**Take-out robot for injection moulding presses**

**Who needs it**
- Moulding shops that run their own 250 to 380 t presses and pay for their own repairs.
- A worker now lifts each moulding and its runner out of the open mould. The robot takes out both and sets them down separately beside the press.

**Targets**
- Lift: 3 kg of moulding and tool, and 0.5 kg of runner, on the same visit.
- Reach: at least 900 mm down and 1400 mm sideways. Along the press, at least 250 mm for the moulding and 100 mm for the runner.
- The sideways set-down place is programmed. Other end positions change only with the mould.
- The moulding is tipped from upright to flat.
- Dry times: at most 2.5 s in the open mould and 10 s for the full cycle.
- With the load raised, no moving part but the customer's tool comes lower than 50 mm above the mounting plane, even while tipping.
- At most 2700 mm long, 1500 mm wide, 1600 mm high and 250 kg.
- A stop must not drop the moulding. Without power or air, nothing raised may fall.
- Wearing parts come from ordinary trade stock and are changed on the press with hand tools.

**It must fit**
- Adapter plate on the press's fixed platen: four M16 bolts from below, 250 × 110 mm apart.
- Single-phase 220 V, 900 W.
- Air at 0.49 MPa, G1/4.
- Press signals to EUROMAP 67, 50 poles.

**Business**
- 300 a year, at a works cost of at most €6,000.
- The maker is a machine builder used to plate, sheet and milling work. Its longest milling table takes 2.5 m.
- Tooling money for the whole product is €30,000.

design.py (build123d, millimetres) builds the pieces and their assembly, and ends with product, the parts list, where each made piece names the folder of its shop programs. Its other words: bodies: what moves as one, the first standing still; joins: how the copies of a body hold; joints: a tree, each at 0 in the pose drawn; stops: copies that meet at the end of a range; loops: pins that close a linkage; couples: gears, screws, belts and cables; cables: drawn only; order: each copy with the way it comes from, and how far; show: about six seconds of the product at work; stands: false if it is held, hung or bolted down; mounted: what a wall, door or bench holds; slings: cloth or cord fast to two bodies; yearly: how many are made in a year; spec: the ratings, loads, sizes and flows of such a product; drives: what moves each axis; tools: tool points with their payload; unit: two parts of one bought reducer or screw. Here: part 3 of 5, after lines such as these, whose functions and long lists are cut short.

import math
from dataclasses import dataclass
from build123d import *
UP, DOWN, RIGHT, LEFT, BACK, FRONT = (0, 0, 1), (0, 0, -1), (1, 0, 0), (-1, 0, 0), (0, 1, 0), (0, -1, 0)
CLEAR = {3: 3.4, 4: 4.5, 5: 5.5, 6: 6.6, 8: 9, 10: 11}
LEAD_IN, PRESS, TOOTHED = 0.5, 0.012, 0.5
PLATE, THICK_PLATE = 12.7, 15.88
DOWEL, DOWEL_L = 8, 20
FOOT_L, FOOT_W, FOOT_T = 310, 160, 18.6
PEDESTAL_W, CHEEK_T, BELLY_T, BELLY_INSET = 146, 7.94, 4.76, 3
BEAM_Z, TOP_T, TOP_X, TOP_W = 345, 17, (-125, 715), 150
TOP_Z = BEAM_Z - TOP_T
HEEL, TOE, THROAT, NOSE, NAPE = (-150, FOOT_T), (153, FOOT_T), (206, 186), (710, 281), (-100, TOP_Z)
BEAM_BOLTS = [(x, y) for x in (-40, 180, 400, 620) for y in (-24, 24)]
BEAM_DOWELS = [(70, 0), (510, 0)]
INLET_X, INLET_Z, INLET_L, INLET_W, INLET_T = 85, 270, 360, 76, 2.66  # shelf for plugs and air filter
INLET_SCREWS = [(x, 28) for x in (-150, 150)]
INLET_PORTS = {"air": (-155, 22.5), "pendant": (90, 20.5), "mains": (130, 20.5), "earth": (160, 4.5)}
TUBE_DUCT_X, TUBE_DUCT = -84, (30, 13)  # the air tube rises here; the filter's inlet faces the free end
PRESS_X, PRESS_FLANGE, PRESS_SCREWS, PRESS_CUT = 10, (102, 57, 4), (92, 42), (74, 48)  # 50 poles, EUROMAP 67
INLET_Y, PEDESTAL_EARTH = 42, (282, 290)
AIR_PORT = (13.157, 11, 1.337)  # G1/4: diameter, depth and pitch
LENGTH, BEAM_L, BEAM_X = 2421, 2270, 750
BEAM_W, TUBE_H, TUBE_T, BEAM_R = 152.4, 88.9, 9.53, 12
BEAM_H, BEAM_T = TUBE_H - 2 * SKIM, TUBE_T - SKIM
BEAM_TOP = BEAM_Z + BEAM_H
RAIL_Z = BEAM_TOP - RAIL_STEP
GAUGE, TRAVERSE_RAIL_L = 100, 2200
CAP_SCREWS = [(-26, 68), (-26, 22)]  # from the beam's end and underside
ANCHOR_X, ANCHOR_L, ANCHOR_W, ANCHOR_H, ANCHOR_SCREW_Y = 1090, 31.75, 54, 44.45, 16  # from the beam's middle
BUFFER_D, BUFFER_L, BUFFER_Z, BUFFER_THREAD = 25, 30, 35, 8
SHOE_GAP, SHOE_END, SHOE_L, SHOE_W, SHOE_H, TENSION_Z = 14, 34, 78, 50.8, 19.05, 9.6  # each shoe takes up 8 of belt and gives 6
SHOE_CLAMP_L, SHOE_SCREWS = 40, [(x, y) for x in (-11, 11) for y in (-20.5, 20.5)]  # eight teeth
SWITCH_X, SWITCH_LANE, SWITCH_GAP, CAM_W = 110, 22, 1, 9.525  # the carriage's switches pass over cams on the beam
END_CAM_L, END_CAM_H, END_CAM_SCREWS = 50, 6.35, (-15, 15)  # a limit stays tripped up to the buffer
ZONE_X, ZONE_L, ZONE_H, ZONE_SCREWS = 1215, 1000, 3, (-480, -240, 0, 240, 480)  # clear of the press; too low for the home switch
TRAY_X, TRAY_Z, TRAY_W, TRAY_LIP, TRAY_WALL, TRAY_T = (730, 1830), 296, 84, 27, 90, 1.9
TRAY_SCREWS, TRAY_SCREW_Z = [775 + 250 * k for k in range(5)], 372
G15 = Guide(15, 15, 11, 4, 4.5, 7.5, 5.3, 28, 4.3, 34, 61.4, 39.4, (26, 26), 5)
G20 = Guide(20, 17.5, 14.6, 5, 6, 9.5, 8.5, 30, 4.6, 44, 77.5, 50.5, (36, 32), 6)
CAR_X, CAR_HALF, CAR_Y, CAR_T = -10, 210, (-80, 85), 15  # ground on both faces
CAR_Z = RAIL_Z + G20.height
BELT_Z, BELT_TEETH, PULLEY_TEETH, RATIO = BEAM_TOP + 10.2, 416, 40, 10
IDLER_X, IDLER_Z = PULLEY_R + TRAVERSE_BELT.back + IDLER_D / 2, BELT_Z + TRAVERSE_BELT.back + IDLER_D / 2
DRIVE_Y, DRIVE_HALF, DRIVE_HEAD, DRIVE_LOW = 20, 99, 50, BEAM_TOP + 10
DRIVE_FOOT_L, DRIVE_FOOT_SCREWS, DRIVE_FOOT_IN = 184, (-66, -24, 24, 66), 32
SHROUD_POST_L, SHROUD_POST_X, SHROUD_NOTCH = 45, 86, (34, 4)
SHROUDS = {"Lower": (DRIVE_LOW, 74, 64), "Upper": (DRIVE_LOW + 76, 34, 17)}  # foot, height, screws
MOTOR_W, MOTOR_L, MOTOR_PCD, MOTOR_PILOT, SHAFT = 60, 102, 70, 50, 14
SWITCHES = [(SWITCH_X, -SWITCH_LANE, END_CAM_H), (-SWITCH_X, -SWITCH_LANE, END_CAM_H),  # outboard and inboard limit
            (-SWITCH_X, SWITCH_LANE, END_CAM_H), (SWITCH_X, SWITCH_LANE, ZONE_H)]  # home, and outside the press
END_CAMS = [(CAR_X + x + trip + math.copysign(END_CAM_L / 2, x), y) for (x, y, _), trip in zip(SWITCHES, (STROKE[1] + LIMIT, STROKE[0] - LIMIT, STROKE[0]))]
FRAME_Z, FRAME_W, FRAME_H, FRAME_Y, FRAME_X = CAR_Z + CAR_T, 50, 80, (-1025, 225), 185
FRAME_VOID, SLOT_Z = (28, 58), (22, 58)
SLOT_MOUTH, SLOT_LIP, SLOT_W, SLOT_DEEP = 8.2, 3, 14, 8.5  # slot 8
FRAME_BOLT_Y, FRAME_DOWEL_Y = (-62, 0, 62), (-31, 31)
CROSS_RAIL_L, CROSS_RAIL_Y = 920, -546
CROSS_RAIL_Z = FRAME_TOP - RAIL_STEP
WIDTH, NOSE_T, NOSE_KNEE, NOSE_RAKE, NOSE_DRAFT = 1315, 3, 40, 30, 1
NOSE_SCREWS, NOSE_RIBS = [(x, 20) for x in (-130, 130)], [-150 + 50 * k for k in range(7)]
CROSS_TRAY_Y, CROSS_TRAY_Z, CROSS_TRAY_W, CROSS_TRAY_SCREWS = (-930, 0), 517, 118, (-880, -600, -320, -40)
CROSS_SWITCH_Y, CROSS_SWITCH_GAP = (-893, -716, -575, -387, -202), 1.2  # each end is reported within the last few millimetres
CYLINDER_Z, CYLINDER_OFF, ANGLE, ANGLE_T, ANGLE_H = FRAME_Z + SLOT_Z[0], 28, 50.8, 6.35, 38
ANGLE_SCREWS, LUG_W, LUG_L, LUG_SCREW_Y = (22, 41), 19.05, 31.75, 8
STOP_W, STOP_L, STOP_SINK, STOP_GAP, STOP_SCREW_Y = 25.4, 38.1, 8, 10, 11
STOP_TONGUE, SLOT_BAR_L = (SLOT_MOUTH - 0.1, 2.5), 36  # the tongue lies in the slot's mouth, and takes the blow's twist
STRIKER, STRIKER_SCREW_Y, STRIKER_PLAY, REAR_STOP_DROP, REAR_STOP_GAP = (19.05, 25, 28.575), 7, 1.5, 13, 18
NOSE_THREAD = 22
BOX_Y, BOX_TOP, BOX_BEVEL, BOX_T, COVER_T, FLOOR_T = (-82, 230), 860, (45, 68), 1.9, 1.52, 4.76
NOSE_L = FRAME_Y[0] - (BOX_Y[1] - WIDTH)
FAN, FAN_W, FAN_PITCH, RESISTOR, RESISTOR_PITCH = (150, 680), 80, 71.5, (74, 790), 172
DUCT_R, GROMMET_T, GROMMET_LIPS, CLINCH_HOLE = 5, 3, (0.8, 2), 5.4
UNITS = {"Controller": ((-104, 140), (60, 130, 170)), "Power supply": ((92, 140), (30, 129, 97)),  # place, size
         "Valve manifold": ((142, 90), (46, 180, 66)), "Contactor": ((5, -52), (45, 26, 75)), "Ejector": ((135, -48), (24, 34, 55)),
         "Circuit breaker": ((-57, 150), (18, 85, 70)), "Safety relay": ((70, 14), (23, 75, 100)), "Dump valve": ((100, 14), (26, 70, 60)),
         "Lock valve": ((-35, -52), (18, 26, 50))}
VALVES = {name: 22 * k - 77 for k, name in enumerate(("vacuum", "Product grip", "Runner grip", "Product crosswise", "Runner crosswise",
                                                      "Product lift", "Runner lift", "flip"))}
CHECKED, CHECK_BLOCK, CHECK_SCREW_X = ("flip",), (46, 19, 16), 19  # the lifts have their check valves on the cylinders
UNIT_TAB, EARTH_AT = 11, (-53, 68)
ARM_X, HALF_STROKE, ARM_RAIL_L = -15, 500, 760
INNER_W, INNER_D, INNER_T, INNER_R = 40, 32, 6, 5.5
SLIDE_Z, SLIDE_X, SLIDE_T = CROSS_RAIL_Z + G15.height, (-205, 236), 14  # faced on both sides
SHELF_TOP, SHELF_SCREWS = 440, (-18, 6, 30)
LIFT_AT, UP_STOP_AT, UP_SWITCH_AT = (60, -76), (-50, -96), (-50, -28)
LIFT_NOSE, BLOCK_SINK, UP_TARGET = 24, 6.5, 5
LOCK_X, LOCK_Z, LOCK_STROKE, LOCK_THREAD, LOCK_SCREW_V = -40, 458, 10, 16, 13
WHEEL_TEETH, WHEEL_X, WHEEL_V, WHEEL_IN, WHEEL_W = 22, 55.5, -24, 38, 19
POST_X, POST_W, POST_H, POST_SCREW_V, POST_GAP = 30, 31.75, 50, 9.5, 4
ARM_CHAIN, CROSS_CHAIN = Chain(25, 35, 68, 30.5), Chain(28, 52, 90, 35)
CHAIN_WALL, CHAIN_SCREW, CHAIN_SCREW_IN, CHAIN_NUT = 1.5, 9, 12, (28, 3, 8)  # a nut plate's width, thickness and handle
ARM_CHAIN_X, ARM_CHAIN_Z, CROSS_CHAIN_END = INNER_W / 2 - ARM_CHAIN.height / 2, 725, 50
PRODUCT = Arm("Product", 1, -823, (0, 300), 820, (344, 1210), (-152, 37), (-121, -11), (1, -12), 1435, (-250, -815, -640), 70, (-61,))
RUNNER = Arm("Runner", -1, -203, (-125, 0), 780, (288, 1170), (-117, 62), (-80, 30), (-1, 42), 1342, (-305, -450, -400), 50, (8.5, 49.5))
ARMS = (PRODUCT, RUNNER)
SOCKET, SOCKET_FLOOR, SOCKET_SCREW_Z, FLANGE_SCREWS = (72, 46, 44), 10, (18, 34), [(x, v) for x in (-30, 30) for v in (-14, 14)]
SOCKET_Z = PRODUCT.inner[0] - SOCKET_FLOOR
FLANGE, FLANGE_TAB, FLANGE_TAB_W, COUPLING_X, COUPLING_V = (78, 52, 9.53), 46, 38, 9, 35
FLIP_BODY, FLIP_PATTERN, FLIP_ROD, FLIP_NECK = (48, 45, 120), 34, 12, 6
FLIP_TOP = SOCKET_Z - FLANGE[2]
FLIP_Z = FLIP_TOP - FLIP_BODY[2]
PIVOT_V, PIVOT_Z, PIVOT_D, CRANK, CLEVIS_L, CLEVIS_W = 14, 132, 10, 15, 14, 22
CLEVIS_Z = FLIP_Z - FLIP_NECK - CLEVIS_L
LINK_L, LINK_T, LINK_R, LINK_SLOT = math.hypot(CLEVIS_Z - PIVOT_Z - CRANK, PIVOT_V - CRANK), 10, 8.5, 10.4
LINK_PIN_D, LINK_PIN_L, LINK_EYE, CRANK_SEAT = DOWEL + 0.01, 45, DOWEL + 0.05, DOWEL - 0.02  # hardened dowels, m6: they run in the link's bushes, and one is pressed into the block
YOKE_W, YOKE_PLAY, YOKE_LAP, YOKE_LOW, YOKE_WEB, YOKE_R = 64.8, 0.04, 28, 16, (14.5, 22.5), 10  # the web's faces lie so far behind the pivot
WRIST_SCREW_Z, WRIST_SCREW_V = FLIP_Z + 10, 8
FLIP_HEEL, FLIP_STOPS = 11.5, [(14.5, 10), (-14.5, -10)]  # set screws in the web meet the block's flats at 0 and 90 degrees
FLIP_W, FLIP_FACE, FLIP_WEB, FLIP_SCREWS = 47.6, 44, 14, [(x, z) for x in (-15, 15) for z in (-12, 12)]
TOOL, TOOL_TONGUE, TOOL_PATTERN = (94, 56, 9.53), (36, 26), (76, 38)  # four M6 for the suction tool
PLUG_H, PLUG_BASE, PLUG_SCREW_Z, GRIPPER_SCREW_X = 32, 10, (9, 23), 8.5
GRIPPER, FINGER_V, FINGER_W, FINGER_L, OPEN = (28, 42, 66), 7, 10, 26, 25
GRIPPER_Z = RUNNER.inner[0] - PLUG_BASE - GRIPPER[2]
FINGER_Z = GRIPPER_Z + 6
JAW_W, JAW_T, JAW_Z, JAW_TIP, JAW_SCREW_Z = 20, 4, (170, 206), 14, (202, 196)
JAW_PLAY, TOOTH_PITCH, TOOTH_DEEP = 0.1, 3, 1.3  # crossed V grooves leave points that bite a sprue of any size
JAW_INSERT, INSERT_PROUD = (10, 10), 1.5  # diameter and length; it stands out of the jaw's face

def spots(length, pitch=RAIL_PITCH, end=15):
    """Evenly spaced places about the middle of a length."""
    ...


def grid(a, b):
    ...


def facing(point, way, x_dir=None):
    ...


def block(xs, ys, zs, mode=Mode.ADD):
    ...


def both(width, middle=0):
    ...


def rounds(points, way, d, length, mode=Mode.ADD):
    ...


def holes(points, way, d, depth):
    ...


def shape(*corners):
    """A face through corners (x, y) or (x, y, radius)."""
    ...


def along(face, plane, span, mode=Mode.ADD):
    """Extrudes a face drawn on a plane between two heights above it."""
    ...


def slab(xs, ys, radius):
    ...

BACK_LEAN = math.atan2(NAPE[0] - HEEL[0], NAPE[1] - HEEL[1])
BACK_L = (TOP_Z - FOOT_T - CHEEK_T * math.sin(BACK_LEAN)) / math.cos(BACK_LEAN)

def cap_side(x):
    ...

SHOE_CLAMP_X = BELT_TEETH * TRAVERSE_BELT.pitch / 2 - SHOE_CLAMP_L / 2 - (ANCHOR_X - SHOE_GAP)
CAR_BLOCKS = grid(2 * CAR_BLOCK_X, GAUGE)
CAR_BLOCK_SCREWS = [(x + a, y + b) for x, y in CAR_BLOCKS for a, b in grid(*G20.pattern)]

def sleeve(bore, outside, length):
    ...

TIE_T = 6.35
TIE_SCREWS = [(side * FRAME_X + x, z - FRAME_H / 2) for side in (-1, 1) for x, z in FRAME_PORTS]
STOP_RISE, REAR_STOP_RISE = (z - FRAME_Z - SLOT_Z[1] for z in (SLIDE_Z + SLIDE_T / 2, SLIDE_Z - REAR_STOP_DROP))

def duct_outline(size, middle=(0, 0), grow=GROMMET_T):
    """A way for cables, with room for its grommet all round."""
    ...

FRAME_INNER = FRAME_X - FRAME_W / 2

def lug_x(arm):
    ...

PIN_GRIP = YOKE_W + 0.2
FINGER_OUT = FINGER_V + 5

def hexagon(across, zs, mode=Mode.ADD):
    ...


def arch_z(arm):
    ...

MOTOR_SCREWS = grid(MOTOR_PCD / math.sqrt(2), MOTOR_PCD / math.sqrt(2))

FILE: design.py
def make_motor_case():
    w = MOTOR_W / 2
    with BuildPart() as case:
        along(slab(both(MOTOR_W), both(MOTOR_W), 4), Plane.XY, (0, 7))
        along(shape(*[p for a, b in ((1, 1), (-1, 1), (-1, -1), (1, -1)) for p in [(a * w, b * 12), (a * 12, b * w)][::a * b]]), Plane.XY, (7, MOTOR_L - 24))
        rounds([(0, 0, MOTOR_L - 24)], UP, 54, 24)  # encoder cover
        rounds([(0, 0, 0)], DOWN, MOTOR_PILOT, 3)
        block(both(18), (w - 1, w + 12), (24, 46))  # power socket
        block(both(16), (20, w + 9), (MOTOR_L - 21, MOTOR_L - 4))  # encoder socket
        holes([(0, 0, -3)], UP, SHAFT + 0.06, MOTOR_L - 3)
        holes([(0, 0, 14)], UP, 31, 62)
        holes([(0, 0, MOTOR_L - 18)], UP, 34, 8)
        holes([(x, y, 0) for x, y in MOTOR_SCREWS], UP, CLEAR[5], 7)
    return case.part


def make_motor_rotor():
    with BuildPart() as rotor:
        rounds([(0, 0, -30)], UP, SHAFT, MOTOR_L + 22)
        rounds([(0, 0, 14.05)], UP, 30, 61.9)
        rounds([(0, 0, MOTOR_L - 15)], UP, 32, 2)  # encoder disc
    return rotor.part


# ---- Pneumatics

@dataclass(frozen=True)
class AirCylinder:
    """A round cylinder with a threaded nose at z = 0 and its rod toward +z; meter-out elbows on +y."""
    bore: int
    stroke: int
    rod: int
    cap: float
    nose: tuple  # thread and pitch
    tip: tuple  # the rod's thread, pitch and length
    rear_elbow: int

    @property
    def length(self):
        return self.stroke + 70

    def socket(self, rear):
        """Where a tube enters, and the way it leaves."""
        way = self.rear_elbow if rear else -1
        return (0, self.cap / 2 + (9 if rear or self.rear_elbow > 0 else 19), (8.5 - self.length if rear else -8.5) + 17 * way), (0, 0, way)

    def pilot(self, rear, lane):
        """Where a pilot tube enters the check valve beside an elbow."""
        (_, y, z), way = self.socket(rear)
        return (CHECK_VALVE[0], y + lane, z - 2 * way[2])


CHECK_VALVE = (10, 12, 20)  # on the lift cylinders: distance from the elbow, diameter and length
ROD_OUT, SPARE = 28, 5  # every piston stays so far from its end caps: the stops end each stroke
LIFT = AirCylinder(32, HALF_STROKE, 12, 37, (LIFT_NOSE, 2), (10, 1.25, 32), 1)  # both arms: the belt doubles the inner stage's weight
CROSSES = {"Product": AirCylinder(25, 300, 10, 30, (NOSE_THREAD, 1.5), (10, 1.25, 22), -1), "Runner": AirCylinder(20, 125, 8, 27, (NOSE_THREAD, 1.5), (8, 1.25, 20), -1)}


def make_cylinder(c):
    with BuildPart() as barrel:
        rounds([(0, 0, 0), (0, 0, 17 - c.length)], DOWN, c.cap, 17)
        rounds([(0, 0, 0)], DOWN, c.cap - 2.5, c.length)
        rounds([(0, 0, 0)], UP, c.nose[0], 22)
        for rear in (False, True):
            (_, y, z), way = c.socket(rear)
            rounds([(0, c.cap / 2 - 1, z - 17 * way[2])], BACK, 11, y - c.cap / 2 + 7)
            rounds([(0, y, z - 17 * way[2])], way, 10, 17)
            if c is LIFT:
                rounds([(CHECK_VALVE[0], y, z - (CHECK_VALVE[2] + 2) * way[2])], way, *CHECK_VALVE[1:])
        holes([(0, 0, -17)], DOWN, c.bore, c.length - 34)
        holes([(0, 0, -17)], UP, c.rod + 0.1, 39)
    return barrel.part


def make_piston(c):
    """Drawn in."""
    rear = 17 + SPARE - c.length
    with BuildPart() as piston:
        rounds([(0, 0, rear)], UP, c.bore - 0.1, 36 - 2 * SPARE)
        rounds([(0, 0, rear)], UP, c.rod, ROD_OUT - rear)
        rounds([(0, 0, ROD_OUT)], UP, c.tip[0], c.tip[2])
    return piston.part


FLIP_PORTS = (YOKE_LAP + 8, FLIP_BODY[2] - 36)


def make_flip_cylinder():
    """z = 0 at its lower end, where the rod comes out."""
    w, d, h = FLIP_BODY
    with BuildPart() as case:
        along(slab(both(w), both(d), 5), Plane.XY, (0, h))
        for side in (-1, 1):
            for v in (-8, 8):  # sensor grooves
                block((side * (w / 2 - 3), side * w / 2), both(4, v), (20, h), Mode.SUBTRACT)
            holes([(side * w / 2, v, WRIST_SCREW_Z - FLIP_Z) for v in both(2 * WRIST_SCREW_V)], (-side, 0, 0), 5, 10)
        for z, x in zip(FLIP_PORTS, (-15, 15)):  # meter-out elbows, with their needles
            block(both(9, x), (d / 2, d / 2 + 11), (z - 5, z + 12))
            rounds([(x, d / 2 + 11, z)], BACK, 7, 8)
        holes([(0, 0, 30 - SPARE / 2)], UP, 32, 2 * CRANK + 30 + SPARE)
        holes([(0, 0, 0)], UP, FLIP_ROD + 0.1, 30)
        holes([(x, v, h) for x, v in grid(FLIP_PATTERN, FLIP_PATTERN)], DOWN, 5, 12)
    return case.part


def make_flip_rod():
    """Drawn in, with its fork end."""
    pin = -FLIP_NECK - CLEVIS_L
    with BuildPart() as rod:
        rounds([(0, 0, 30 + 2 * CRANK)], UP, 31.9, 30)
        rounds([(0, 0, 30 + 2 * CRANK)], DOWN, FLIP_ROD, 30 + 2 * CRANK + FLIP_NECK)
        along(shape((-7.5, pin - 7.5, 7.5), (7.5, pin - 7.5, 7.5), (7.5, -FLIP_NECK), (-7.5, -FLIP_NECK)), Plane.YZ, both(CLEVIS_W))
        block(both(LINK_SLOT), both(20), (pin - 9, pin + LINK_R + 2), Mode.SUBTRACT)
        holes([(-CLEVIS_W / 2, 0, pin)], RIGHT, DOWEL, CLEVIS_W)
    return rod.part


def make_gripper_case():
    """z = 0 at its lower end."""
    w, d, h = GRIPPER
    with BuildPart() as case:
        along(slab(both(w), both(d), 3), Plane.XY, (0, h))
        block(both(FINGER_W + 0.1), both(d), (0, 16), Mode.SUBTRACT)
        rounds([(-w / 2, v, FINGER_Z - GRIPPER_Z) for v in both(2 * FINGER_V)], RIGHT, 4, w)
        for v, z in ((-8, 24), (8, 24)):  # elbows
            block((-w / 2 - 12, -w / 2), both(9, v), (z - 5, z + 12))
        holes([(0, y, h) for y in both(2 * GRIPPER_SCREW_X)], DOWN, 4, 10)
        holes([(w / 2, 0, 30)], LEFT, 3, 6)
    return case.part


def make_gripper_finger():
    """Hangs from its pin, which runs along x; the jaw goes on +y."""
    with BuildPart() as finger:
        rounds([(-FINGER_W / 2, 0, 0)], RIGHT, 2 * FINGER_V - 0.04, FINGER_W)
        block(both(FINGER_W), (-3, FINGER_OUT - FINGER_V), (-FINGER_L, 0))
        holes([(-FINGER_W / 2, 0, 0)], RIGHT, 4.05, FINGER_W)
        holes([(0, FINGER_OUT - FINGER_V, z - FINGER_Z) for z in JAW_SCREW_Z], FRONT, 3, 8)
    return finger.part


def make_grip_switch():
    with BuildPart() as switch:
        block((0, 5), both(9), (-16, 14))
        holes([(0, 0, 0)], RIGHT, CLEAR[3], 5)
    return switch.part


def make_lock_case():
    """The nose points to +z from its shoulder."""
    with BuildPart() as case:
        rounds([(0, 0, 0)], UP, LOCK_THREAD, PLATE)
        rounds([(0, 0, 0)], DOWN, 20, 36)
        rounds([(0, 0, -36)], DOWN, 9, 8)
        holes([(0, 0, -4)], DOWN, 15, 12 + LOCK_STROKE)
        holes([(0, 0, -4)], UP, 6.1, PLATE + 4)
    return case.part


def make_lock_pin():
    with BuildPart() as pin:
        rounds([(0, 0, -4 - LOCK_STROKE)], DOWN, 14.9, 12)
        rounds([(0, 0, -4 - LOCK_STROKE)], UP, 6, PLATE + 8 + LOCK_STROKE)
    return pin.part


def make_absorber(a):
    """Its cap lies on z = 0; drawn pushed in"""
    with BuildPart() as absorber:
        rounds([(0, 0, 0)], UP, *a.cap)
        rounds([(0, 0, a.cap[1])], UP, a.d, a.length - a.cap[1])
    return absorber.part


def make_coupling():
    with BuildPart() as coupling:
        rounds([(0, 0, 0)], DOWN, 10, 20)
        hexagon(14, (0, 14))
        holes([(0, 0, 14)], DOWN, 6.1, 34)
    return coupling.part


def make_air_filter():
    """Hangs by its neck, whose shoulder is at z = 0."""
    with BuildPart() as unit:
        rounds([(0, 0, 0)], UP, NOSE_THREAD, 14)
        rounds([(0, 0, 14)], UP, 20, 22)  # regulator knob
        along(slab(both(40), both(40), 4), Plane.XY, (-42, 0))
        rounds([(0, 0, -42)], DOWN, 36, 62)  # bowl
        rounds([(0, 0, -104)], DOWN, 9, 12)
        rounds([(0, 20, -21)], BACK, 38, 16)  # gauge
        rounds([(-38, 0, -21)], RIGHT, 17, 76)  # inlet, and outlet for 10 mm tube
        holes([(-38, 0, -21)], RIGHT, *AIR_PORT[:2])
    return unit.part


# ---- Electrics

def make_proximity():
    """Its face lies on z = 0."""
    with BuildPart() as barrel:
        rounds([(0, 0, 0)], UP, 8, 45)
    return barrel.part


def make_slide_switch():
    """Its foot lies on x = 0, with the screw at the origin."""
    with BuildPart() as switch:
        along(slab(both(36), (-18, 12), 4), Plane.YZ, (0, 6))
        block((0, 15), both(18), (9, SLIDE_Z - STRIKER[2] - CROSS_SWITCH_GAP - FRAME_Z - SLOT_Z[1]))
        holes([(0, 0, 0)], RIGHT, CLEAR[6], 6)
    return switch.part


def make_panel_unit(collar, rise, face, behind, thread=NOSE_THREAD):
    """A button, lamp or socket whose collar lies on the panel at z = 0."""
    with BuildPart() as unit:
        rounds([(0, 0, 0)], UP, collar, 3)
        rounds([(0, 0, 3)], UP, face, rise - 3)
        fillet(unit.edges().sort_by(Axis.Z)[-1], 2)
        rounds([(0, 0, 0)], DOWN, thread, 14)
        rounds([(0, 0, -14)], DOWN, thread - 2, behind - 14)
    return unit.part


def make_press_socket():
    """Hangs by its flange under z = 0; the insert's back stands up through the shelf."""
    (w, d, t), (a, b) = PRESS_FLANGE, PRESS_CUT
    with BuildPart() as socket:
        along(slab(both(w), both(d), 4), Plane.XY, (-t, 0))
        along(slab(both(a + 8), both(d - 1), 5), Plane.XY, (-30, -t))
        along(slab(both(a), both(b), 3), Plane.XY, (-30, -14), Mode.SUBTRACT)
        along(slab(both(a - 2), both(b - 2), 3), Plane.XY, (0, 20))
        holes([(x, y, 0) for x, y in grid(*PRESS_SCREWS)], DOWN, CLEAR[4], t)
    return socket.part


def make_hole_plug(d, rise):
    """Its slit skirt snaps behind the panel."""
    neck, barb, catch = d / 2 - 0.1, d / 2 + 0.4, -BOX_T - 0.1
    with BuildPart() as plug:
        revolve(Plane.XZ * shape((0, 0), (neck - 0.8, 0), (neck - 0.8, -7), (neck - 0.2, -7), (barb, catch - 0.5), (barb, catch), (neck, catch), (neck, 0),
                                 (d / 2 + 2, 0), (d / 2 + 2, rise, rise - 0.5), (0, rise)), Axis.Z)
        block(both(d / 6), both(2 * d), (-7, 0), Mode.SUBTRACT)
        block(both(2 * d), both(d / 6), (-7, 0), Mode.SUBTRACT)
    return plug.part


def make_grommet(size, sheet):
    """Lines a duct in a sheet that lies above z = 0."""
    with BuildPart() as grommet:
        along(duct_outline(size), Plane.XY, (0, sheet))
        for span, lip in zip(((-GROMMET_T, 0), (sheet, sheet + GROMMET_T)), GROMMET_LIPS):
            along(duct_outline(size, grow=GROMMET_T + lip), Plane.XY, span)
        along(duct_outline(size, grow=0), Plane.XY, (-GROMMET_T, sheet + GROMMET_T), Mode.SUBTRACT)
    return grommet.part


def make_unit(name):
    """A cased unit with a screw tab at each end; its terminals and ports all lie on top"""
    w, length, h = UNITS[name][1]
    with BuildPart() as unit:
        block(both(w), both(length), (0, h))
        block(both(min(w, 24)), both(length + 2 * UNIT_TAB), (0, 3))
        holes([(0, y, 0) for y in both(length + UNIT_TAB)], UP, CLEAR[4], 3)
        if name == "Controller":  # heat sink
            for k in range(4):
                block(both(3, 4 + 6 * k - w / 2), both(length), (20, h), Mode.SUBTRACT)
        if name == "Valve manifold":  # eight valves on their base
            for y in spots(length, 22, 20):
                block(both(w), both(2, y), (24, h), Mode.SUBTRACT)
            holes([(x, VALVES[row], h) for row in CHECKED for x in both(2 * CHECK_SCREW_X)], DOWN, 3, 6)
    return unit.part


def make_check_block():
    """Two pilot-operated check valves, in the ways from one valve to its cylinder."""
    with BuildPart() as checks:
        block(both(CHECK_BLOCK[0]), both(CHECK_BLOCK[1]), (0, CHECK_BLOCK[2]))
        holes([(x, 0, 0) for x in both(2 * CHECK_SCREW_X)], UP, CLEAR[3], CHECK_BLOCK[2])
    return checks.part


def make_earth_lug():
    with BuildPart() as lug:
        add(sleeve(4.3, 8, 0.8))
        block((-12, -3), both(4), (0, 0.8))
        block((-15, -7), both(4), (0, 4))
    return lug.part


def make_fan():
    with BuildPart() as fan:
        along(slab(both(FAN_W), both(FAN_W), 4), Plane.XY, (0, 25))
        holes([(0, 0, 0)], UP, 76, 25)
        rounds([(0, 0, 1)], UP, 30, 23)
        with Locations((0, 0, 12)), PolarLocations(26, 7):
            Box(26, 20, 1.2, rotation=(40, 0, 0))
        holes([(x, y, 0) for x, y in grid(FAN_PITCH, FAN_PITCH)], UP, CLEAR[4], 25)
    return fan.part


def make_resistor():
    with BuildPart() as resistor:
        block(both(RESISTOR_PITCH - 14), both(40), (0, 20))
        block(both(RESISTOR_PITCH + 13), both(30), (0, 2))
        holes([(x, 0, 0) for x in both(RESISTOR_PITCH)], UP, CLEAR[4], 2)
    return resistor.part


# ---- Where each copy stands, which body carries it, and the order of assembly
# Cap screws are of grade 12.9; all that have no lock nut or toothed washer are set with medium thread locker.

PLACES, BODIES, JOINS, ORDER = {}, {"base": []}, [], []
BENCHES = [ORDER]


def fit(piece, body, *places):
    """Places copies of a piece on a body, and gives their names."""
    first = len(PLACES.setdefault(piece, []))
    PLACES[piece] += [p if isinstance(p, Location) else Location(p) for p in places]
    names = [f"{piece}-{first + k + 1}" for k in range(len(places))]
    BODIES.setdefault(body, []).extend(names)
    return names


def put(names, come=UP, travel=100, **more):
    BENCHES[-1].append({"put": list(names), **(more or {"from": list(come), "travel": travel})})
    return names


def join(names, others, how):
    JOINS.extend([a, b, how] for a, b in zip(names, others * len(names) if len(others) == 1 else others))


def bench():
    BENCHES.append([])


def mount(group, come=UP, travel=100, **more):
    """Closes the group that was built aside, and puts it in."""
    steps = BENCHES.pop()
    BENCHES[-1].append({"group": group, "steps": steps})
    put(["@" + group], come, travel, **more)


def against(way):
    return tuple(-c for c in way)


def screws(m, length, body, points, way, kind="Screw", travel=0):
    """Screws whose heads bear at the points, with their shanks along the way."""
    return put(fit(f"{kind} M{m}x{length}", body, *[facing(p, against(way)) for p in points]), against(way), travel or length + 2)


def nuts(piece, body, points, way, travel=40):
    return put(fit(piece, body, *[facing(p, way) for p in points]), way, travel)


def chain_end(body, points, way, plate, mouth):
    """Screws through a plate and a chain's end link, into one nut plate that goes in through the chain's mouth."""
    seat = (Vector(points[0]) + Vector(points[1])) / 2 + Vector(way) * (plate + CHAIN_WALL)
    put(fit("Chain nut plate", body, facing(seat, way, mouth)), mouth, 20)
    screws(4, next(length for length in (8, 10, 12, 20) if length > plate + CHAIN_WALL + CHAIN_NUT[1]), body, points, way, "Button screw")


def slot_nuts(points, way):
    """For screws at the points on a crosswise beam's side; they slide in from its rear end, and a sprung ball keeps each where it is pushed."""
    for p in sorted(points, key=lambda p: p[1]):
        put(fit("Slot nut", "carriage", facing(Vector(p) - Vector(way) * SLOT_LIP, way, BACK)), BACK, FRAME_Y[1] - p[1] + 10)


def dowel_pair(body, plate, first, second):
    """A round dowel and a diamond pin, pressed into a plate."""
    pins = fit("Dowel 8x20", body, first) + fit("Diamond pin", body, facing(second, UP, Vector(second) - Vector(first)))
    join(put(pins, UP, 30), plate, "press")


def rail(piece, g, body, point, up, run, length, end=15):
    put(fit(piece, body, facing(point, up, run)), up, 40)
    screws(g.screw, 16, body, [Vector(point) + Vector(run) * s + Vector(up) * (g.rail_h - g.sink) for s in spots(length, end=end)], against(up))


def block_screws(g, point, up, run, thickness):
    across = Vector(up).cross(Vector(run))
    return [Vector(point) + Vector(run) * a + across * b + Vector(up) * (g.height + thickness) for a, b in grid(*g.pattern)]


def bearings(piece, fixed, turning, wheel, point, way, width):
    """Two ball bearings, pressed into a wheel up to its shoulder and kept there by a circlip."""
    for k in range(2):
        place = facing(Vector(point) + Vector(way) * (k * width), way)
        outer = fit(piece + " outer ring", turning, place)
        put(outer + fit(piece + " inner ring", fixed, place), way, 30)
        join(outer, wheel, "press")
    join(put(fit(piece + " circlip", turning, facing(Vector(point) + Vector(way) * (2 * width + 0.05), way)), way, 20), wheel, "snap")


def earthed(m, length, body, points, way, kind="Screw"):
    """Screws on toothed washers, which bite through the coat."""
    nuts(f"Toothed washer M{m}", body, points, against(way), 10)
    screws(m, length, body, [Vector(p) - Vector(way) * TOOTHED for p in points], way, kind)


def earth_stud(length, body, point, up, tail):
    """Gives the place where the earth wire ends."""
    nuts("Toothed washer M4", body, [point], up, 10)
    put(fit("Earth lug", body, lug := facing(Vector(point) + Vector(up) * TOOTHED, up, against(tail))), up, 10)
    screws(4, length, body, [spot(lug, 0, 0, 0.8)], against(up), "Button screw")
    return spot(lug, -11, 0, 4)


def spot(place, *point):
    return (place * Pos(*point)).position


# Pedestal
foot = put(fit("Foot plate", "base", (0, 0, 0)))
cheeks = put(fit("Rear cheek", "base", Plane.XZ.offset(-PEDESTAL_W / 2).location), BACK)
webs = put(fit("Belly plate", "base", (0, 0, 0)), FRONT, 150)
rise = Vector(math.sin(BACK_LEAN), 0, math.cos(BACK_LEAN))
webs += put(fit("Back plate", "base", facing(Vector(HEEL[0] + BELLY_INSET, 0, FOOT_T + CHEEK_T * rise.X) + rise * (BACK_L / 2), (rise.Z, 0, -rise.X), rise)), FRONT, 150)
cheeks += put(fit("Front cheek", "base", Plane.XZ.offset(PEDESTAL_W / 2 - CHEEK_T).location), FRONT)
top = put(fit("Top plate", "base", (0, 0, TOP_Z)))
for plate in cheeks:  # MAG fillet welds
    join(foot + top + webs, [plate], "weld")
dowel_pair("base", top, *[(x, y, BEAM_Z + 7 - DOWEL_L) for x, y in BEAM_DOWELS])
shelf_y = PEDESTAL_W / 2
shelf = put(fit("Inlet shelf", "base", (INLET_X, shelf_y, INLET_Z)), BACK)
earthed(6, 10, "base", [(INLET_X + x, shelf_y + INLET_T, INLET_Z + z) for x, z in INLET_SCREWS], FRONT, "Button screw")
INLETS = {name: (INLET_X + x, shelf_y + INLET_Y, INLET_Z) for name, (x, _) in INLET_PORTS.items()}
shelf_earth = earth_stud(12, "base", Vector(INLETS["earth"]) + Vector(0, 0, INLET_T), UP, BACK)
nuts("Lock nut M4", "base", [INLETS["earth"]], DOWN)
put(fit("Air filter", "base", INLETS["air"]), DOWN)
nuts("Nut M22", "base", [Vector(INLETS["air"]) + Vector(0, 0, INLET_T)], UP)
join(put(fit("Tube grommet", "base", tube_duct := Vector(INLET_X + TUBE_DUCT_X, shelf_y + INLET_Y, INLET_Z)), UP, 20), shelf, "snap")
INLETS["press"] = (INLET_X + PRESS_X, shelf_y + INLET_Y, INLET_Z)
put(fit("Press socket", "base", INLETS["press"]), DOWN)
screws(4, 14, "base", [Vector(INLETS["press"]) + Vector(x, y, -PRESS_FLANGE[2]) for x, y in grid(*PRESS_SCREWS)], UP, travel=45)
nuts("Lock nut M4", "base", [Vector(INLETS["press"]) + Vector(x, y, INLET_T) for x, y in grid(*PRESS_SCREWS)], UP)
for piece, name in (("Mains inlet", "mains"), ("Pendant socket", "pendant")):
    put(fit(piece, "base", facing(INLETS[name], DOWN)), DOWN)
    nuts("Nut M20", "base", [Vector(INLETS[name]) + Vector(0, 0, INLET_T)], UP)
pedestal_earth = earth_stud(8, "base", (PEDESTAL_EARTH[0], shelf_y, PEDESTAL_EARTH[1]), BACK, UP)

# Traverse beam
put(fit("Traverse beam", "base", (BEAM_X, 0, BEAM_Z)))
put(fit("Screw M10x25", "base", *[(x, y, BEAM_Z + BEAM_T) for x, y in BEAM_BOLTS]), UP, BEAM_H + 30)
put(fit("End cam", "base", *[(x, y, BEAM_TOP) for x, y in END_CAMS]))
screws(3, 12, "base", [(x + u, y, BEAM_TOP + END_CAM_H - 0.04) for x, y in END_CAMS for u in END_CAM_SCREWS], DOWN, "Countersunk screw")
put(fit("Zone cam", "base", (ZONE_X, SWITCH_LANE, BEAM_TOP)))
screws(3, 12, "base", [(ZONE_X + x, SWITCH_LANE, BEAM_TOP + ZONE_H - 0.04) for x in ZONE_SCREWS], DOWN, "Countersunk screw")
for y in both(GAUGE):
    rail("Traverse rail", G20, "base", (BEAM_X, y, RAIL_Z), UP, RIGHT, TRAVERSE_RAIL_L)
for x, y in CAR_BLOCKS[::-1]:
    put(fit("Traverse block", "carriage", (CAR_X + x, y, RAIL_Z)), LEFT, 560)
put(fit("Chain tray", "base", (TRAY_X[0], BEAM_W / 2, TRAY_Z)), BACK)
screws(6, 10, "base", [(x, BEAM_W / 2 + TRAY_T, TRAY_SCREW_Z) for x in TRAY_SCREWS], FRONT, "Button screw")
ENDS = [Location((BEAM_X, 0, BEAM_TOP), (0, 0, turn)) for turn in (0, 180)]
shoe_x = ANCHOR_X - SHOE_GAP
bench()
put(fit("Traverse belt clamp", "base", *[end * Pos(shoe_x + SHOE_CLAMP_X, 0, BELT_Z - BEAM_TOP) for end in ENDS]))
put(fit("Traverse belt", "base", (BEAM_X, 0, BELT_Z)))
put(fit("Belt shoe", "base", *[end * Pos(shoe_x, 0, 0) for end in ENDS]))
screws(5, 16, "base", [spot(end, shoe_x + SHOE_CLAMP_X + x, y, SHOE_H) for end in ENDS for x, y in SHOE_SCREWS], DOWN)
mount("belt")
for end, out in zip(ENDS, (RIGHT, LEFT)):
    bench()
    put(fit("Belt anchor", "base", end * Pos(ANCHOR_X, 0, 0)))
    screws(8, 60, "base", [spot(end, ANCHOR_X + ANCHOR_L, 0, TENSION_Z)], against(out), "Hex screw")
    nuts("Thin nut M8", "base", [spot(end, ANCHOR_X, 0, TENSION_Z)], against(out))
    put(fit("Buffer", "base", facing(spot(end, ANCHOR_X, 0, BUFFER_Z), against(out))), against(out))
    put(fit("Buffer stud", "base", facing(spot(end, ANCHOR_X - BUFFER_THREAD + 1, 0, BUFFER_Z), against(out))), out, 70)
    nuts("Thin nut M8", "base", [spot(end, ANCHOR_X + ANCHOR_L, 0, BUFFER_Z)], out)
    mount("anchor " + ("outboard" if out == RIGHT else "inboard"), out)
    screws(8, 45, "base", [spot(end, ANCHOR_X + ANCHOR_L / 2, y, ANCHOR_H - 9) for y in both(2 * ANCHOR_SCREW_Y)], DOWN)
    cap = end * Pos(BEAM_L / 2, 0, -BEAM_H)
    put(fit("Beam cap", "base", cap), out)
    for side in (-1, 1):
        screws(4, 10, "base", [spot(cap, x, side * cap_side(x - CLEAR[4]), z) for x, z in CAP_SCREWS], (0, -side * out[0], 0), "Button screw")

# Carriage with the crosswise beams, built aside
bench()
car = put(fit("Carriage plate", "carriage", (CAR_X, 0, CAR_Z)))
bench()
put(fit("Drive bracket", "carriage", Plane((CAR_X, DRIVE_Y + PLATE, FRAME_Z), x_dir=RIGHT, z_dir=FRONT).location))
for k, x in enumerate(both(2 * IDLER_X, CAR_X)):
    put(fit("Idler spacer", "carriage", facing((x, DRIVE_Y, IDLER_Z), FRONT)), FRONT)
    bench()
    idler = put(fit("Belt idler", f"idler {k + 1}", facing((x, 0, IDLER_Z), FRONT)))
    bearings("Idler bearing", "carriage", f"idler {k + 1}", idler, (x, 9, IDLER_Z), FRONT, 9)
    mount(f"idler {k + 1}", FRONT)
    screws(10, 40, "carriage", [(x, -9, IDLER_Z)], BACK)
put(fit("Drive foot", "carriage", (CAR_X, DRIVE_Y + PLATE, FRAME_Z)), BACK)
screws(8, 20, "carriage", [(CAR_X + x, DRIVE_Y + PLATE + ANGLE_T, FRAME_Z + DRIVE_FOOT_IN) for x in DRIVE_FOOT_SCREWS], FRONT)
nuts("Shroud post", "carriage", [(x, DRIVE_Y, z + rise) for z, _, rise in SHROUDS.values() for x in both(2 * SHROUD_POST_X, CAR_X)], FRONT)
mount("idlers")
screws(10, 20, "carriage", [(CAR_X + x, DRIVE_Y + PLATE + DRIVE_FOOT_IN, FRAME_Z + ANGLE_T) for x in DRIVE_FOOT_SCREWS], DOWN)
BEAMS = both(2 * FRAME_X, CAR_X)
for x in BEAMS:
    dowel_pair("carriage", car, *[(x, y, FRAME_Z + 9 - DOWEL_L) for y in FRAME_DOWEL_Y])
put(fit("Crosswise beam", "carriage", *[(x, 0, FRAME_Z) for x in BEAMS]))
screws(8, 30, "carriage", [(x, y, CAR_Z) for x in BEAMS for y in FRAME_BOLT_Y], UP)
mount("carriage")
screws(5, 20, "carriage", [(CAR_X + x, y, FRAME_Z) for x, y in CAR_BLOCK_SCREWS], DOWN)
put(fit("Proximity switch", "carriage", *[(CAR_X + x, y, BEAM_TOP + cam + SWITCH_GAP) for x, y, cam in SWITCHES]))
nuts("Switch nut", "carriage", [(CAR_X + x, y, FRAME_Z) for x, y, _ in SWITCHES], UP)
nose = Plane((CAR_X, FRAME_Y[0], FRAME_Z + FRAME_H / 2), x_dir=RIGHT, z_dir=FRONT).location
for x in BEAMS:
    rail("Crosswise rail", G15, "carriage", (x, CROSS_RAIL_Y, CROSS_RAIL_Z), UP, BACK, CROSS_RAIL_L, 30)
for arm in ARMS[::-1]:
    for y in sorted((arm.at(0, v, 0)[1] for v in arm.block_v), reverse=True):
        put(fit("Crosswise block", arm.name + " slide", *[facing((x, y, CROSS_RAIL_Z), UP, BACK) for x in BEAMS]), FRONT, y - FRAME_Y[0] + 40)
put(fit("Tie plate", "carriage", nose), FRONT)
screws(5, 18, "carriage", [spot(nose, x, y, TIE_T) for x, y in TIE_SCREWS], BACK)
put(fit("Nose cap", "carriage", nose), FRONT)
put(fit("Screw M4x10", "carriage", *[nose * Pos(x, y, TIE_T + NOSE_T) for x, y in NOSE_SCREWS]), FRONT, NOSE_L + 10)
far, near = both(2 * CAR_HALF, CAR_X)

points = [(far, y, FRAME_Z + SLOT_Z[0]) for y in CROSS_TRAY_SCREWS]
slot_nuts(points, LEFT)
put(fit("Crosswise tray", "carriage", (far, 0, CROSS_TRAY_Z)), LEFT)
screws(6, 10, "carriage", [(x - TRAY_T, y, z) for x, y, z in points], RIGHT, "Button screw")
points = [(near, y, FRAME_Z + SLOT_Z[1]) for y in CROSS_SWITCH_Y]
slot_nuts(points, RIGHT)
put(fit("Slide switch", "carriage", *points), RIGHT)
screws(6, 14, "carriage", [(x + 6, y, z) for x, y, z in points], LEFT, "Button screw")


def slide_edges(arm):
    return sorted(arm.at(0, v, 0)[1] for v in arm.slide_v)


def crosswise_stop(piece, x, out, rise, gap, tip, way):
    """A stop on the beam's side that lies at x and faces out; its absorber's cap lies at y = tip, the body toward the way."""
    seat = Vector(x, tip + way[1] * (gap + STOP_L / 2), FRAME_Z + SLOT_Z[1])
    put(fit("Slot bar", "carriage", facing(seat - Vector(out) * SLOT_LIP, out, BACK)), BACK, FRAME_Y[1] - seat.Y + SLOT_BAR_L)
    put(fit(piece, "carriage", facing(seat, UP, out)), out)
    screws(6, 25, "carriage", [seat + Vector(0, dy, 0) + Vector(out) * (STOP_W - STOP_SINK) for dy in both(2 * STOP_SCREW_Y)], against(out), travel=60)
    axis = Vector(x + out[0] * STOP_W / 2, tip, seat.Z + rise)
    put(fit("Shock absorber", "carriage", facing(axis, way)), way)
    nuts("Absorber nut", "carriage", [axis + Vector(way) * (gap + STOP_L)], way, 50)


def cross_cylinder(arm):
    """The place of a crosswise cylinder's shoulder, and how far its rod is out."""
    out, lug = arm.stroke[1], arm.at(lug_x(arm), arm.lug[1], CYLINDER_Z)
    return facing((lug[0], lug[1] + LUG_L / 2 + 5 + ROD_OUT + out, CYLINDER_Z), FRONT, (0, 0, arm.lug[0])), out


for arm in ARMS:
    beam, y = arm.lug[0], cross_cylinder(arm)[0].position.Y
    x, inward = CAR_X + beam * FRAME_INNER, (-beam, 0, 0)
    points = [(x, y - dy, CYLINDER_Z) for dy in ANGLE_SCREWS]
    slot_nuts(points, inward)
    put(fit("Cylinder bracket", "carriage", facing((x, y, CYLINDER_Z), (0, 0, beam), inward)), inward, 60)
    screws(6, 14, "carriage", [Vector(p) + Vector(inward) * ANGLE_T for p in points], against(inward), "Button screw")
    place, reach = cross_cylinder(arm)
    slide = arm.name + " slide"
    put(fit(arm.name + " crosswise cylinder", "carriage", place) + fit(arm.name + " crosswise rod", slide, place * Pos(0, 0, reach)), path=[[0, reach + 65, 0], [0, 0, 200]])
    nuts("Nut M22", "carriage", [spot(place, 0, 0, ANGLE_T)], FRONT, reach + 60)
    nut, thickness = ("Rod nut", 5) if arm is PRODUCT else ("Thin nut M8", 4)
    nuts(nut, slide, [spot(place, 0, 0, reach + ROD_OUT + 5 - thickness)], FRONT)
    put(fit(arm.name + " rod lug", slide, arm.at(lug_x(arm), arm.lug[1], SLIDE_Z)), FRONT, 40)
crosswise_stop("Crosswise stop", CAR_X - FRAME_INNER, RIGHT, STOP_RISE, STOP_GAP, slide_edges(PRODUCT)[0], FRONT)
crosswise_stop("Crosswise stop", CAR_X - FRAME_INNER, RIGHT, STOP_RISE, STOP_GAP, slide_edges(PRODUCT)[1] + PRODUCT.stroke[1], BACK)
crosswise_stop("Crosswise stop", CAR_X + FRAME_INNER, LEFT, STOP_RISE, STOP_GAP, slide_edges(RUNNER)[0] + RUNNER.stroke[0], FRONT)
crosswise_stop("Rear stop", near, RIGHT, REAR_STOP_RISE, REAR_STOP_GAP, RUNNER.y - RUNNER.strikers[0] + STRIKER[1] / 2, BACK)


def belt_wheel(arm, body, z, base, way):
    """A post with its toothed wheel, whose foot is at the height base."""
    put(fit("Wheel post", arm.name + " middle", facing(arm.at(0, WHEEL_V, base), way, RIGHT)), way)
    put(fit("Wheel spacer", arm.name + " middle", facing(arm.at(POST_X + PLATE, WHEEL_V, z), RIGHT)), RIGHT)
    bench()
    wheel = put(fit("Belt wheel", body, facing(arm.at(WHEEL_X, WHEEL_V, z), RIGHT, BACK)))
    bearings("Wheel bearing", arm.name + " middle", body, wheel, arm.at(WHEEL_X - 7, WHEEL_V, z), RIGHT, 7)
    mount(body, RIGHT)
    screws(8, 30, arm.name + " middle", [arm.at(WHEEL_X + 7, WHEEL_V, z)], LEFT)


def wrist(arm):
    inner, at = arm.name + " inner", arm.at
    bench()
    put(fit("Flip cylinder", inner, at(0, 0, FLIP_Z)) + (rod := fit("Flip rod", "flip rod", at(0, 0, FLIP_Z))))
    put(fit("Wrist flange", inner, at(0, 0, FLIP_TOP)))
    screws(5, 12, inner, [at(x, v, SOCKET_Z - 5.3) for x, v in grid(FLIP_PATTERN, FLIP_PATTERN)], DOWN)
    put(fit("Tool coupling", inner, *[at(x, COUPLING_V, SOCKET_Z) for x in both(2 * COUPLING_X)]))
    put(fit("Wrist socket", inner, at(0, 0, SOCKET_Z)))
    screws(5, 20, inner, [at(x, v, FLIP_TOP) for x, v in FLANGE_SCREWS], UP)
    pivot, crank, clevis = (Vector(at(0, v, z)) for v, z in ((PIVOT_V, PIVOT_Z), (PIVOT_V - CRANK, PIVOT_Z + CRANK), (0, CLEVIS_Z)))
    bench()
    flip = put(fit("Flip block", "flip", pivot))
    for way in (RIGHT, LEFT):
        join(put(fit("Pivot bush", "flip", facing(pivot + Vector(way) * (FLIP_W / 2 - 16), way)), way, 20), flip, "press")
    bench()
    link = put(fit("Wrist link", "flip link", middle := facing((crank + clevis) / 2, RIGHT, clevis - crank)))
    join(put(fit("Link bush", "flip link", *[middle * Pos(x, 0, -LINK_T / 2) for x in both(LINK_L)]), RIGHT, 20), link, "press")
    mount("flip link")
    join(put(fit("Dowel 8x45", "flip", facing(crank - Vector(LINK_PIN_L / 2, 0, 0), RIGHT)), RIGHT, 60), flip, "press")
    plate = Plane(pivot - Vector(0, FLIP_FACE, 0), x_dir=RIGHT, z_dir=FRONT).location
    put(fit("Tool plate", "flip", plate), FRONT)
    screws(5, 12, "flip", [spot(plate, x, y, TOOL[2] - 5.3) for x, y in FLIP_SCREWS], BACK)
    mount("flip", DOWN)
    join(put(fit("Dowel 8x45", "flip rod", facing(clevis - Vector(LINK_PIN_L / 2, 0, 0), RIGHT)), RIGHT, 60), rod, "press")  # both pins are captive in the yoke
    put(fit("Wrist yoke", inner, pivot), BACK)
    for way in (RIGHT, LEFT):
        screws(5, 16, inner, [at(way[0] * YOKE_W / 2, v, WRIST_SCREW_Z) for v in both(2 * WRIST_SCREW_V)], against(way))
    screws(6, 16, inner, [pivot + Vector(x, FLIP_HEEL + 16, z) for x, z in FLIP_STOPS], FRONT, "Set screw")
    nuts("Thin nut M6", inner, [pivot + Vector(x, YOKE_WEB[1], z) for x, z in FLIP_STOPS], BACK)
    head = pivot + Vector(YOKE_W / 2, 0, 0)
    put(fit("Pivot pin", inner, facing(head, LEFT)), RIGHT)
    put(fit("E-clip", inner, facing(head - Vector(PIN_GRIP + 0.05, 0, 0), LEFT, FRONT)), BACK, 20)
    mount("wrist", DOWN)
    for way in (RIGHT, LEFT):
        screws(5, 16, inner, [at(way[0] * (SOCKET[0] / 2 - 5.5), 0, SOCKET_Z + z) for z in SOCKET_SCREW_Z], against(way))


FINGERS = ("Outboard finger", "Inboard finger")
GRIP_PLACE = facing(RUNNER.at(0, 0, GRIPPER_Z), UP, FRONT)  # the jaws close across the sprue, which lies along y


def gripper(arm):
    inner, at, end = arm.name + " inner", arm.at, arm.inner[0]
    fingers = [(f"jaw {k + 1}", Location((ARM_X, arm.y, 0), (0, 0, turn))) for k, turn in enumerate((-90, 90))]
    bench()
    put(fit("Gripper case", inner, GRIP_PLACE) + [fit(piece, body, place * Pos(0, FINGER_V, FINGER_Z))[0] for piece, (body, place) in zip(FINGERS, fingers)])
    for (body, place), way in zip(fingers, (RIGHT, LEFT)):
        bench()
        put(fit("Runner jaw", body, place * Pos(0, 0, JAW_Z[0])))
        put(fit("Jaw insert", body, facing(spot(place, 0, JAW_PLAY + JAW_INSERT[1], JAW_Z[0] + JAW_TIP / 2), against(way), UP)), against(way), 20)
        screws(4, 10, body, [spot(place, 0, FINGER_OUT + JAW_T, JAW_Z[0] + JAW_TIP / 2)], against(way))
        mount(body, way)
        screws(3, 10, body, [spot(place, 0, FINGER_OUT + JAW_T, z) for z in JAW_SCREW_Z], against(way))
    put(fit("Grip switch", inner, GRIP_PLACE * Pos(GRIPPER[0] / 2, 0, 30)), FRONT)
    screws(3, 10, inner, [spot(GRIP_PLACE, GRIPPER[0] / 2 + 5, 0, 30)], BACK)
    put(fit("Gripper plug", inner, at(0, 0, end)))
    screws(4, 50, inner, [at(x, 0, end + PLUG_H) for x in both(2 * GRIPPER_SCREW_X)], DOWN)
    mount("gripper", DOWN)
    screws(5, 20, inner, [at(0, INNER_D / 2, end + z) for z in PLUG_SCREW_Z], arm.way(FRONT))


def lift_place(arm):
    return facing(arm.at(*LIFT_AT, SHELF_TOP), DOWN, BACK)


def arm_chain_place(arm):
    return facing(arm.at(ARM_CHAIN_X - ARM_CHAIN.radius, 0, arch_z(arm)), FRONT, UP)
